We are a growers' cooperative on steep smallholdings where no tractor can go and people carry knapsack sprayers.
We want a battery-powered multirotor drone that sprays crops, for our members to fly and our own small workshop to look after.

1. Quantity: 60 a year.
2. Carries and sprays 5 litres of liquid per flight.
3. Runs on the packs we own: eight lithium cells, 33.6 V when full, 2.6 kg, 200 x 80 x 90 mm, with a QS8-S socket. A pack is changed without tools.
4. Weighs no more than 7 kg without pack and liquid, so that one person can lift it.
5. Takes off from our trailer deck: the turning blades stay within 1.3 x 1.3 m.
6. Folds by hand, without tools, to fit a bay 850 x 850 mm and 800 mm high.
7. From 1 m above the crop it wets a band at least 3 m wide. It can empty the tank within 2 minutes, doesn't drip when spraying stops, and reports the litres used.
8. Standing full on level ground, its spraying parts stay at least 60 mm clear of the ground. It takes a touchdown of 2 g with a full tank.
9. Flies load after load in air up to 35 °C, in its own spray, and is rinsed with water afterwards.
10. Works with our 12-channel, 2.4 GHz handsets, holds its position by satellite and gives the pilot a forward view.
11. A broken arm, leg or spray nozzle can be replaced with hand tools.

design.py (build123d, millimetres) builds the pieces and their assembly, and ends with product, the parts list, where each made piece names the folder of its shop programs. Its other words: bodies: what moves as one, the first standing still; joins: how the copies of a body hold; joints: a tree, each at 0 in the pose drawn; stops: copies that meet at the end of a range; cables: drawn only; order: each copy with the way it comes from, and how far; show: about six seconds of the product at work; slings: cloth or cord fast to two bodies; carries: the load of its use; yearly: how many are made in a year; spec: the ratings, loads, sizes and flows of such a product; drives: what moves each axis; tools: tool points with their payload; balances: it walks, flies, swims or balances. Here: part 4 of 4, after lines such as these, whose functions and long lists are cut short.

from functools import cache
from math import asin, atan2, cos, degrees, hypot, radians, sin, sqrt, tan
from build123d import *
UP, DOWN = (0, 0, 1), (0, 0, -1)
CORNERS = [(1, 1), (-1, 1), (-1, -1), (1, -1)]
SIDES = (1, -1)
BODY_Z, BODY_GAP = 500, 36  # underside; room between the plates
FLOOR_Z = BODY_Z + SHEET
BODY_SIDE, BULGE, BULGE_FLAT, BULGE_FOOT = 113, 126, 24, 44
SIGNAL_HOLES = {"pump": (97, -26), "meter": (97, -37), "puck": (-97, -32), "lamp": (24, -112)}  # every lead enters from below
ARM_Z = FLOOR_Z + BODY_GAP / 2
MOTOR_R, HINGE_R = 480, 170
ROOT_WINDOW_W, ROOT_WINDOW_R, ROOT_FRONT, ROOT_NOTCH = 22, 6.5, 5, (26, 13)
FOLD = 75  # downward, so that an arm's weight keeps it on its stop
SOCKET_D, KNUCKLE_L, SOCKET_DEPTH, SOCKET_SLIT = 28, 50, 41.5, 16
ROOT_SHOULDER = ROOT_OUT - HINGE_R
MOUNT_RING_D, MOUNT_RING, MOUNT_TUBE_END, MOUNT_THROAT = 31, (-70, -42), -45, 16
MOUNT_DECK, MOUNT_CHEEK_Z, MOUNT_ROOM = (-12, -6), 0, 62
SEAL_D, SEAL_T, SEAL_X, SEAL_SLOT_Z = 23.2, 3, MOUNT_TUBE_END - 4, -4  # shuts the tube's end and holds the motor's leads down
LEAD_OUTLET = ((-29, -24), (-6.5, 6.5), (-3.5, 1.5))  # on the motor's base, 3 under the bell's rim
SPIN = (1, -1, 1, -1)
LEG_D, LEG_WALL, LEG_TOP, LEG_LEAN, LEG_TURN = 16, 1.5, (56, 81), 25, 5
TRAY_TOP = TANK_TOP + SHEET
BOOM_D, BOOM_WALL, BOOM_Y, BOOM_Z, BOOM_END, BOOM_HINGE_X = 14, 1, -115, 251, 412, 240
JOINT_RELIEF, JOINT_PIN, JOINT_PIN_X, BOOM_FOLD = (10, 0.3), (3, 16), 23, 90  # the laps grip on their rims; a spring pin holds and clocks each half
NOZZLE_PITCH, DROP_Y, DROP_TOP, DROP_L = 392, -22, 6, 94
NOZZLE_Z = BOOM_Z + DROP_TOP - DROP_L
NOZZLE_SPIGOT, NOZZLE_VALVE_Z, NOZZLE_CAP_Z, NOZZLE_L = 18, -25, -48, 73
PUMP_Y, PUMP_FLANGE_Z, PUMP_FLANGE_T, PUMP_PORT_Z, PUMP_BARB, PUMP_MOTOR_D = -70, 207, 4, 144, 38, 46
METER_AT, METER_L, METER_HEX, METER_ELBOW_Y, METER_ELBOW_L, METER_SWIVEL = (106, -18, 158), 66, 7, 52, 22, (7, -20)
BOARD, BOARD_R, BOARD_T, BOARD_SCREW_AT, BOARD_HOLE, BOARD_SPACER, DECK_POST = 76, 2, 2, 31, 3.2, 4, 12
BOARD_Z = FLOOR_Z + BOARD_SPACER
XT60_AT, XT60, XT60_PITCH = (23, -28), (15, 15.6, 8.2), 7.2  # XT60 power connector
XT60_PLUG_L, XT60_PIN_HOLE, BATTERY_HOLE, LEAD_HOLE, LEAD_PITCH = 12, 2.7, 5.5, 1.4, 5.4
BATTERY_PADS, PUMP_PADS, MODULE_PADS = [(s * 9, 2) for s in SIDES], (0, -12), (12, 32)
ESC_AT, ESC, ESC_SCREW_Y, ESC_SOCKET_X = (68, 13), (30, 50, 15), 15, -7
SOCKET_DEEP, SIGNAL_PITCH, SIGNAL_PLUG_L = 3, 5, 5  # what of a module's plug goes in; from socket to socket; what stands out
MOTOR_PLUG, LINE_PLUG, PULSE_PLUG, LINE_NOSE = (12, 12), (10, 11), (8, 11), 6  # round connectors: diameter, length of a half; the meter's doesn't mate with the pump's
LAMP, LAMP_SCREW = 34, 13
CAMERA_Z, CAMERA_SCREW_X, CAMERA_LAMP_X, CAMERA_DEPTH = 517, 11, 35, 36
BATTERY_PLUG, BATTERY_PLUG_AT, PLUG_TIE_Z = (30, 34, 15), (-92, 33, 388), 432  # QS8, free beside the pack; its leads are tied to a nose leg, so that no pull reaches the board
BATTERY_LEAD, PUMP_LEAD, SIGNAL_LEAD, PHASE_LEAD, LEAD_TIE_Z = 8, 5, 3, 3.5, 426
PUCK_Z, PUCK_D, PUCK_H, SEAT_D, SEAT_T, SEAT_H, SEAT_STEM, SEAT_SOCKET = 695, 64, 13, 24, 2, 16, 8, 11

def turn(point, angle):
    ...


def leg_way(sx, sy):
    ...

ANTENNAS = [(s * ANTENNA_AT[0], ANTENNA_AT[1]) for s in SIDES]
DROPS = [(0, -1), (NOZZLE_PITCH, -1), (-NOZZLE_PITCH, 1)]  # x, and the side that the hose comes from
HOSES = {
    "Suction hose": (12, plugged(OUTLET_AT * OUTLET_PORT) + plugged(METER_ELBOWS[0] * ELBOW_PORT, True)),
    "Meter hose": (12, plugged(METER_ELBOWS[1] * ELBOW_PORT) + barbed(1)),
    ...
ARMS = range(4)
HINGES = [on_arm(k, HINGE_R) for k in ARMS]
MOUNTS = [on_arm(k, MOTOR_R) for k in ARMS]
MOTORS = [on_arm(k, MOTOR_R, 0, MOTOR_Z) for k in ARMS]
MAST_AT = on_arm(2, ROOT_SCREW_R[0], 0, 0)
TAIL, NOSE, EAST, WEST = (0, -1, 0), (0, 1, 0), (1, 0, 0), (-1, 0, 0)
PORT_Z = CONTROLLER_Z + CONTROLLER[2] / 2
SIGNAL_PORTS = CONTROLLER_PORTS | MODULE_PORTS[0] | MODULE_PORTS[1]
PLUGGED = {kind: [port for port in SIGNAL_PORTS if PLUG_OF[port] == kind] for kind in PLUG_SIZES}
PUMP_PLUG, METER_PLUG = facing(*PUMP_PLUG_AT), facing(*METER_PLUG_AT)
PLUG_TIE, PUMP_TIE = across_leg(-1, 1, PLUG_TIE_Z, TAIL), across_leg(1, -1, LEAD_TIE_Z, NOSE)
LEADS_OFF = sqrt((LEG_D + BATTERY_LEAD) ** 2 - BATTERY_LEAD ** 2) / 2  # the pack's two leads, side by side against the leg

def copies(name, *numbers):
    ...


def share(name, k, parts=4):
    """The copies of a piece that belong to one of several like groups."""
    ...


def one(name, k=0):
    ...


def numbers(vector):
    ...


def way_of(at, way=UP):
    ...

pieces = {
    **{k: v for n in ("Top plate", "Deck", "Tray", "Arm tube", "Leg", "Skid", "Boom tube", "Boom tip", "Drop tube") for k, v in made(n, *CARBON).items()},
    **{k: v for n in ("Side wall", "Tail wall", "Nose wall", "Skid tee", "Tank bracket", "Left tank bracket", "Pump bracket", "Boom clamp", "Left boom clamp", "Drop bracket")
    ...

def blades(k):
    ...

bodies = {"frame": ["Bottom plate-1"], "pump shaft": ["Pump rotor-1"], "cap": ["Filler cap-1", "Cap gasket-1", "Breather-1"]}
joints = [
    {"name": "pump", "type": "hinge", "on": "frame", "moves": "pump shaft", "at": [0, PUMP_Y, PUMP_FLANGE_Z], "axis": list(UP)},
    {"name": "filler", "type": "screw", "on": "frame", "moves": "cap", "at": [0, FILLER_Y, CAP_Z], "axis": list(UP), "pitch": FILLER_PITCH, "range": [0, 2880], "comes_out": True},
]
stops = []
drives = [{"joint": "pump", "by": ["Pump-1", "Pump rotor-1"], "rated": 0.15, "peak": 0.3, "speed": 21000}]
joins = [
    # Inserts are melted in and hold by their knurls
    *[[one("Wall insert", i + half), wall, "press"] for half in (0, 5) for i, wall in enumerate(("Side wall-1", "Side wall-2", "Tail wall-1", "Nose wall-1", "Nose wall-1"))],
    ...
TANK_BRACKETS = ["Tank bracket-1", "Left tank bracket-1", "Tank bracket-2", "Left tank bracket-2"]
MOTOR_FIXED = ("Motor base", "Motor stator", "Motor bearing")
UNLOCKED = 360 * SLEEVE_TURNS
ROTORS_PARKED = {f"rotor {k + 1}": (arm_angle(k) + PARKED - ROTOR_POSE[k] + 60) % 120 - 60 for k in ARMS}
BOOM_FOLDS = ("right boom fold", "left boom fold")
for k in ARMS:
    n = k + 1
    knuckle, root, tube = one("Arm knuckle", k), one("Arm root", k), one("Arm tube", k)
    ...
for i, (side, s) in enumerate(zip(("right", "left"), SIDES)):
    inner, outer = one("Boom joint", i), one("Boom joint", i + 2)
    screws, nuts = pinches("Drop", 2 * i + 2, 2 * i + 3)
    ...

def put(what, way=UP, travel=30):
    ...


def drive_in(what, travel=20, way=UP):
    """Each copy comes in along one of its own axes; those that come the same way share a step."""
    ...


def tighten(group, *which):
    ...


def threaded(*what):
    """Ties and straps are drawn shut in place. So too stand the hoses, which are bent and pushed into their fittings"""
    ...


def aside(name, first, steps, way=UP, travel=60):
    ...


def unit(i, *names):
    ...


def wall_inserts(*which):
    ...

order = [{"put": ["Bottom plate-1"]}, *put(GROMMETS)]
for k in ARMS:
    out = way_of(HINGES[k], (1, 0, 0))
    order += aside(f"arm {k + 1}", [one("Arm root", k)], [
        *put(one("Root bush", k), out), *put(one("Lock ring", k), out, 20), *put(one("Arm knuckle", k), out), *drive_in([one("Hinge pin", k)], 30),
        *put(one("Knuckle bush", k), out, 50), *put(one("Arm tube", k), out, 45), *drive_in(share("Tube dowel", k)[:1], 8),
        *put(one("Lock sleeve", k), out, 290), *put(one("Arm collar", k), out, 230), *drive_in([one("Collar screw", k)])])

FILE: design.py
order += [*put(copies("Standoff")), *drive_in("Bottom screw"),
          *aside("right wall", ["Side wall-1"], wall_inserts(0)), *aside("left wall", ["Side wall-2"], wall_inserts(1)),
          *aside("tail", ["Tail wall-1"], wall_inserts(2) + put("Status lamp-1", TAIL) + drive_in("Lamp screw")),
          *aside("nose", ["Nose wall-1"], wall_inserts(3, 4) + put(unit(0, "Camera", "Camera lamp"), NOSE) + drive_in("Camera screw")),
          *drive_in(share("Wall screw", 1, 2))]
order += [*put(copies("Leg socket"), DOWN), *drive_in("Leg screw"), *put(copies("Antenna"), DOWN, 12), *put(copies("Antenna nut")), *put(copies("Board spacer")),
          *aside("board", ["Power board-1"], put(copies("Power socket"))), *put(copies("Deck post")), *drive_in("Board screw"),
          *drive_in("Power plug", 8, (1, 0, 0)), *put(copies("Speed controller")), *drive_in("Controller screw"), *put(["Power module-1", "Receiver-1"]),
          *put("Deck-1"), *drive_in("Deck screw"), *put("Foam tape-1"), *put("Flight controller-1"), *[step for kind in PLUGGED for step in drive_in(kind, 4)],
          *drive_in("Leg", 60), *drive_in(share("Cross screw", 0, 2), 26), *drive_in(share("Cross nut", 0, 2), 5), *drive_in("Socket screw", 14)]
for k, corner in enumerate(CORNERS):
    order += put(TANK_BRACKETS[k], leg_way(*corner), 420)
order += [*tighten("Bracket"), *aside("right clamp", ["Boom clamp-1"], tighten("Boom clamp", 0, 2), leg_way(1, -1), 290),
          *aside("left clamp", ["Left boom clamp-1"], tighten("Boom clamp", 1, 3), leg_way(-1, -1), 290)]
for k, corner in enumerate(CORNERS):
    order += put(one("Skid tee", k), leg_way(*corner), 35)
order += [*put(copies("Skid"), TAIL, 400), *drive_in(share("Cross screw", 1, 2), 26), *drive_in(share("Cross nut", 1, 2), 5), *tighten("Tee"), *drive_in("Skid cap", 25),
          *aside("tank", ["Tank-1"], [*put(copies("Tank rail")), *put("Filler neck-1"), *put("Outlet neck-1", DOWN), *drive_in("Tray insert", 6), *drive_in("Pump insert", 8),
                                      *put(unit(0, "Outlet", "Outlet ring"), DOWN), *put("Pump bracket-1", DOWN),
                                      *put(["Pump-1", "Pump rotor-1"], DOWN, 50), *put(copies("Pump washer"), DOWN, 35), *drive_in("Pump screw", 75), *put("Tray-1"), *put(copies("Tray washer")), *drive_in("Tray screw"), *put(copies("Battery pad")),
                                      *threaded(*copies("Battery strap"))], DOWN, 140),
          *put(copies("Tank sleeve"), DOWN), *put(copies("Tank washer"), DOWN), *drive_in("Tank bolt", 35), *put(copies("Bracket washer"), UP, 12), *put(copies("Tank nut"), UP, 12),
          *aside("filler", ["Filler cap-1"], put("Breather-1", UP, 15) + put("Cap gasket-1", DOWN), UP, 30),
          *aside("centre drop", ["Drop bracket-1"], tighten("Drop", 0, 1), TAIL, 40), *put("Boom tube-1", (1, 0, 0), 440)]
for i, s in enumerate(SIDES):
    order += put(one("Boom joint", i), (s, 0, 0)) + put(one("Boom joint", i + 2), (s, 0, 0)) + put(one("Boom tip", i), (s, 0, 0)) + put(one("Drop bracket", i + 1), (s, 0, 0), 40)
order += [*put(copies("Boom pin"), UP, 18), *put(copies("Boom washer"), DOWN, 10), *drive_in("Boom spacer", 10), *drive_in("Boom pivot", 40), *drive_in("Slip washer", 20), *drive_in("Boom nut", 20),
          *tighten("Drop", 2, 3, 4, 5), *put(copies("Drop tube"), DOWN, 50)]
for i in range(3):
    order += put(one("Nozzle", i), DOWN, 25) + put(one("Nozzle cap", i), DOWN, 15) + put(unit(i, "Reducer", "Reducer inlet ring", "Reducer outlet ring"), TAIL)
order += [*drive_in("Nozzle screw", 6), *put(unit(0, "Manifold", "Manifold ring"), TAIL), *threaded(*copies("Fitting tie"), *copies("Reducer tie")),
          *put(unit(0, "Flow meter", "Meter nipple", "Meter inlet elbow", "Meter outlet elbow", "Meter ring"), DOWN), *put("Pump hose-1", (-1, 0, 0), 16), *drive_in("Hose clamp", 40),
          *put(unit(0, "Pump reducer", "Pump reducer inlet ring", "Pump reducer outlet ring"), (-1, 0, 0), 16), *threaded(*[one(name) for name in HOSES if name != "Pump hose"], "Feed tie-1", *copies("Hose tie")),
          *put("Battery plug-1", TAIL, 25), *drive_in("Line socket", 2), *drive_in("Line plug", 7), *drive_in("Pulse socket", 2), *drive_in("Pulse plug", 7), *threaded("Plug tie-1", "Pump lead tie-1")]
for k in ARMS:
    out = way_of(HINGES[k], (1, 0, 0))
    order += put(one("Tube seal", k), out, 5)
    order += aside(f"motor {k + 1}", [one("Motor mount", k)], put(unit(k, *MOTOR_FIXED, "Motor bell", "Motor shaft")) + drive_in(share("Motor screw", k)), out, 30)
    order += drive_in(share("Tube dowel", k)[1:], 8)
order += [*drive_in("Mount screw"), *drive_in("Motor plug", 8), *put("Top plate-1"), *drive_in(copies("Top screw") + share("Wall screw", 0, 2)),
          *put("Mast base-1"), *drive_in("Mast screw"), *put("Mast-1"), *put("Puck seat-1"), *put("Satellite puck-1")]
for k in ARMS:
    washers = share("Blade washer", k)
    order += aside(f"propeller {k + 1}", [one("Propeller hub", k)], put(share("Blade pin", k), DOWN) + put(washers[:3]) + put(blades(k)) + put(washers[3:])
                   + put(one("Hub cap", k)) + drive_in(share("Blade screw", k)), UP, 30)
order += drive_in("Propeller nut")


def lead(d, *points, finish="black rubber", at=Location(), body="frame"):
    """A cable through (point, direction) pairs, given in the frame of a place."""
    return {"d": d, "finish": finish, "through": [[body, numbers((at * Pos(p)).position), way_of(at, Vector(way).normalized())] for p, way in points]}


def spliced(first, *rest):
    return {**first, "through": first["through"] + [point for part in rest for point in part["through"]]}


def out_of(port):
    at = SIGNAL_PORTS[port]
    return ((at * Pos(0, 0, SIGNAL_PLUG_L)).position, Plane(at).z_dir)


def into(port):
    point, way = out_of(port)
    return (point, -way)


def on_axis(at, z, x=0, way=1):
    """A point of a lead that runs along the z axis of a place."""
    return ((at * Pos(x, 0, z)).position, Plane(at).z_dir * way)


# Supply: an 8-cell pack of 33.6 V lies on the tray; it isn't delivered with the aircraft, and is counted as load. It brings its own cell protection.
# Pack rail, 33.6 V full and 28 V under load, 82 A in hover, 210 A peak: QS8 plug, two 6 AWG leads, power board. Pulling the plug cuts every drive.
#   The rotors have no fuse, because a blown one would drop the aircraft; each speed controller holds its motor to 60 A, the rating of motor and motor plug.
#   Each rotor, 21 A in hover, 51 A peak: XT60 socket, two 12 AWG leads, speed controller, motor plug, the motor's own three 14 AWG leads through hinge and tube.
#   Pump, 2.6 A, 5.2 A peak: slow fuse F1 of 7 A, two-core 18 AWG lead down a tail leg, in-line plug, the pump's own driver.
#   Power module, 0.6 A: fuse F2 of 1 A, two-core lead, XT30 plug.
# 5 V rail, 3 A, from the power module: flight controller; through it receiver, satellite puck, status lamp and flow meter.
#   The module's lead has three cores: 5 V, minus, and its reading of the pack's voltage, by which the controller warns of a low pack.
# 12 V rail, 1 A, from the power module: camera and its lamps.
# Signals: flight controller to each speed controller and to the pump (pulse width), from the meter (pulses), puck and receiver (serial);
#   camera to receiver (video); receiver to both antennas (coaxial, MMCX plugs). The motors have no encoders or brakes.
ESC_Z, MAST_X, MAST_Y = FLOOR_Z + ESC[2] / 2, MAST_AT.position.X, MAST_AT.position.Y
PHASES = ((2.1, -1.2), (0, 2.4), (-2.1, -1.2))  # the three leads in their bundle
BOW = [(93, 10, -4, (0.8, 0.25, 0.55), -0.2), (120, 0, 9, (0.9, -0.35, 0), 0.3)]  # radius, side and height on the arm, heading, and the bundle's slant


def through_grommet(hole, way=DOWN):
    return [((*SIGNAL_HOLES[hole], z), way) for z in (FLOOR_Z + 3, BODY_Z - 3)][::-way[2]]


def down_the_leg(off, dx, dy):
    """Through the tie, so far off the leg, and down the tank's side."""
    return [on_axis(PUMP_TIE, 0, LEG_D / 2 + off, -1), *[((x + dx, y + dy, z), way) for (x, y, z), way in (((97, -76, 380), (0, -0.1, -1)), ((96, -80, 335), (0, -0.1, -1)), ((95, -88, 280), (-0.05, -0.1, -1)))]]


cables = [
    *[lead(BATTERY_LEAD, ((x, y, BOARD_Z), DOWN), ((x, y, BODY_Z - 2), DOWN), ((s * 5 - 25, s * 4 + 28, 462), (-0.62, 0.74, -0.22)),
           ((PLUG_TIE * Pos(LEADS_OFF, s * BATTERY_LEAD / 2)).position, leg_way(-1, 1)), (Vector(BATTERY_PLUG_AT) + (s * 7, 0, 0), TAIL), finish=colour)
      for (x, y), s, colour in zip(BATTERY_PADS, SIDES, ("red rubber", "black rubber"))],
    lead(PUMP_LEAD, ((*PUMP_PADS, BOARD_Z), DOWN), ((*PUMP_PADS, BODY_Z - 2), DOWN), ((36, -44, 464), (0.8, -0.55, -0.35)), *down_the_leg(PUMP_LEAD / 2, 0, 0),
         ((80, -66, 240), (-0.45, 0.75, -0.5)), on_axis(PUMP_PLUG, -LINE_PLUG[1], 1.4)),
    lead(SIGNAL_LEAD, out_of("pump"), ((72, -14, PORT_Z), (1, -0.35, 0)), *through_grommet("pump"), *down_the_leg(PUMP_LEAD + SIGNAL_LEAD / 2, 0, 4.2),
         ((83, -63, 238), (-0.45, 0.75, -0.5)), on_axis(PUMP_PLUG, -LINE_PLUG[1], -2.6)),
    lead(PUMP_LEAD, on_axis(PUMP_PLUG, LINE_PLUG[1]), ((10, PUMP_Y + 18, 224), (-0.55, -0.85, 0))),
    lead(SIGNAL_LEAD, out_of("meter"), ((72, -24, PORT_Z), (1, -0.45, 0)), *through_grommet("meter"), *down_the_leg(PUMP_LEAD + 1.5 * SIGNAL_LEAD, 4.5, 3),
         ((88, -88, 236), (-0.6, 0.2, -0.7)), ((56, -67, 202), (-0.35, 0.5, -0.8)), on_axis(METER_PLUG, -PULSE_PLUG[1])),
    lead(SIGNAL_LEAD, on_axis(METER_PLUG, PULSE_PLUG[1]), ((METER_AT[0] - 25, METER_AT[1] - 8, METER_AT[2]), (0.9, 0.45, -0.2))),
    lead(2.5, ((*MODULE_PADS, BOARD_Z + BOARD_T), UP), ((16, 44, 519), (0.45, 1, 0.05)), ((41, 83, 515), (0.1, 0.9, -0.5)), into("pack in")),
    lead(2.5, out_of("5 V out"), ((-41, 77, 520), (0.3, -0.8, 0.6)), into("5 V in")),
    lead(2, out_of("12 V out"), ((-39, 99, 517), (0, -0.1, 1)), ((-24, 98, 526), (1, 0.1, -0.15)), ((-1.3, BULGE - 8, CAMERA_Z), NOSE), ((-1.3, BULGE, CAMERA_Z), NOSE)),
    lead(1.6, ((1.3, BULGE, CAMERA_Z), TAIL), ((1.3, BULGE - 8, CAMERA_Z), TAIL), ((31, 50, 535), TAIL), ((31, -50, 535), TAIL), ((33, -80, 520), (0, -0.7, -0.7)), into("video")),
    lead(2, out_of("serial"), ((-46, -77, 521), (0.4, 0.7, 0.5)), into("receiver")),
    *[lead(1.6, out_of(f"{side} antenna"), ((s * 54, -92, 526), (s * 0.6, 0.5, 0.6)), ((s * 76, -64, 534), (s * 0.8, 0.6, -0.2)), ((x, y, BODY_Z + 8), DOWN))
      for s, side, (x, y) in zip(SIDES, ("right", "left"), ANTENNAS)],
    lead(SIGNAL_LEAD, ((0, -BULGE - 2, ARM_Z - LAMP / 2), DOWN), ((0, -BULGE - 2, BODY_Z - 2), DOWN), ((12, -120, 484), (0.84, 0.55, 0)),
         *through_grommet("lamp", UP), ((24, -112, 512), UP), ((17, -94, 528), (-0.4, 1, 0.1)), into("lamp")),
    lead(SIGNAL_LEAD, ((MAST_X - 14, MAST_Y, PUCK_Z), (0.4, 0, -1)), ((MAST_X - 6.5, MAST_Y - 1, 674), (0.2, -0.1, -1)),
         *[((MAST_X + turn((4.3, 0), a)[0], MAST_Y + turn((4.3, 0), a)[1], 658 - (a - 270) / 7), (*turn((0, 0.5), a), -1)) for a in range(270, 811, 90)],
         ((-102, -76, 568), (-0.8, 0.1, -0.55)), ((-122, -66, 540), (0, 0.25, -1)), ((-119, -55, 502), (0.1, 0.3, -1)), ((-108, -42, 484), (0.7, 0.7, 0)),
         *through_grommet("puck", UP), ((-72, -18, 530), (1, 0.45, 0)), into("puck")),
]
for k in ARMS:
    quarter, arm, (x, y) = Rot(0, 0, 90 * k), f"arm {k + 1}", ESC_AT
    plug = XT60_AT[0] + XT60[0] + XT60_PLUG_L
    cables += [lead(4, ((x + s * 3, y - ESC[1] / 2, ESC_Z + 2), (-0.2, -1, 0.1)), ((plug, XT60_AT[1] - s * XT60_PITCH / 2, BOARD_Z + BOARD_T + XT60[2] / 2), (-1, -0.1, 0)), at=quarter, finish=colour)
               for s, colour in zip(SIDES, ("black rubber", "red rubber"))]
    cables.append(spliced(lead(2, ((x - 6, y, FLOOR_Z + ESC[2]), UP), ((x - 22, 11, PORT_Z), WEST), at=quarter, finish="white rubber"), lead(2, into(f"rotor {k + 1}"))))
    # The bow behind the root gives the 15 mm that the fold draws. The braided sleeve that makes the three leads one stiff, slippery cable through the hinge is left off
    for (t, z), side in zip(PHASES, (1, 0, -1)):
        cables.append(spliced(lead(PHASE_LEAD, ((x + ESC_SOCKET_X - t, y + ESC[1] / 2 + MOTOR_PLUG[1], ESC_Z + z), NOSE), at=quarter),
                              lead(PHASE_LEAD, *[((r - HINGE_R + dt * t, across + t * (1 - abs(dt)), high + z), way) for r, across, high, way, dt in BOW], ((ROOT_SHOULDER - ROOT_FRONT, t, z), EAST), at=HINGES[k]),
                              lead(PHASE_LEAD, ((KNUCKLE_L, t, z), EAST), at=HINGES[k], body=arm),
                              lead(PHASE_LEAD, ((MOUNT_RING[0] - 30, t, z), EAST), *[((u, side * PHASE_LEAD, SEAL_SLOT_Z), EAST) for u in (SEAL_X - 1, MOUNT_RING[1])],
                                   ((LEAD_OUTLET[0][0], side * PHASE_LEAD, MOUNT_DECK[1] - 1), (1, 0, -0.2)), at=MOUNTS[k], body=arm)))


def all_arms(joint, value):
    return {f"{joint} {k + 1}": value for k in ARMS}


def spun(angle):
    return {"pump": angle, **{f"rotor {k + 1}": SPIN[k] * angle for k in ARMS}}


product = {
    "name": "Spraying quadcopter, 5 litres",
    "yearly": 60,
    "balances": True,
    "pieces": pieces,
    "bodies": bodies,
    "joins": joins,
    "joints": joints,
    "stops": stops,
    "drives": drives,
    "slings": [["Right feed hose-1", "frame", "right boom"], ["Left feed hose-1", "frame", "left boom"]],  # hoses that bend with the fold and never come taut
    "tools": [{"on": "Tank-1", "at": [0, 10, 295], "payload_kg": 5}, {"on": "Tray-1", "at": [0, 0, TRAY_TOP + 45], "payload_kg": 2.6}],
    "carries": [{"on": ["Tank-1"], "newtons": 49}, {"on": ["Tray-1"], "newtons": 26}],
    "cables": cables,
    "order": order,
    "show": [
        {"move": {**all_arms("lock", UNLOCKED), **dict.fromkeys(BOOM_FOLDS, BOOM_FOLD), **ROTORS_PARKED}, "seconds": 0.7},
        {"move": all_arms("fold", FOLD), "seconds": 0.9},
        {"move": all_arms("fold", 0), "seconds": 0.8},
        {"move": {**all_arms("lock", 0), **dict.fromkeys(BOOM_FOLDS, 0)}, "seconds": 0.6},
        {"move": spun(360), "seconds": 1},
        {"move": spun(2520), "seconds": 2.6, "steady": True},
    ],
    "spec": {
        "grams": 6800,
        "volts": 33.6,
        "watts": 2300,
        "loads": [{"on": one("Motor mount", k), "newtons": 61, "way": list(UP), "at": numbers(MOTORS[k].position)} for k in ARMS],
        "flows": [{"of": "water", "bar": 3.5, "in": [PUMP_BARB - 4, PUMP_Y, PUMP_PORT_Z], "out": [x, BOOM_Y + DROP_Y, NOZZLE_Z - NOZZLE_L + 2], "bore": 1.5} for x, _ in DROPS],
    },
}
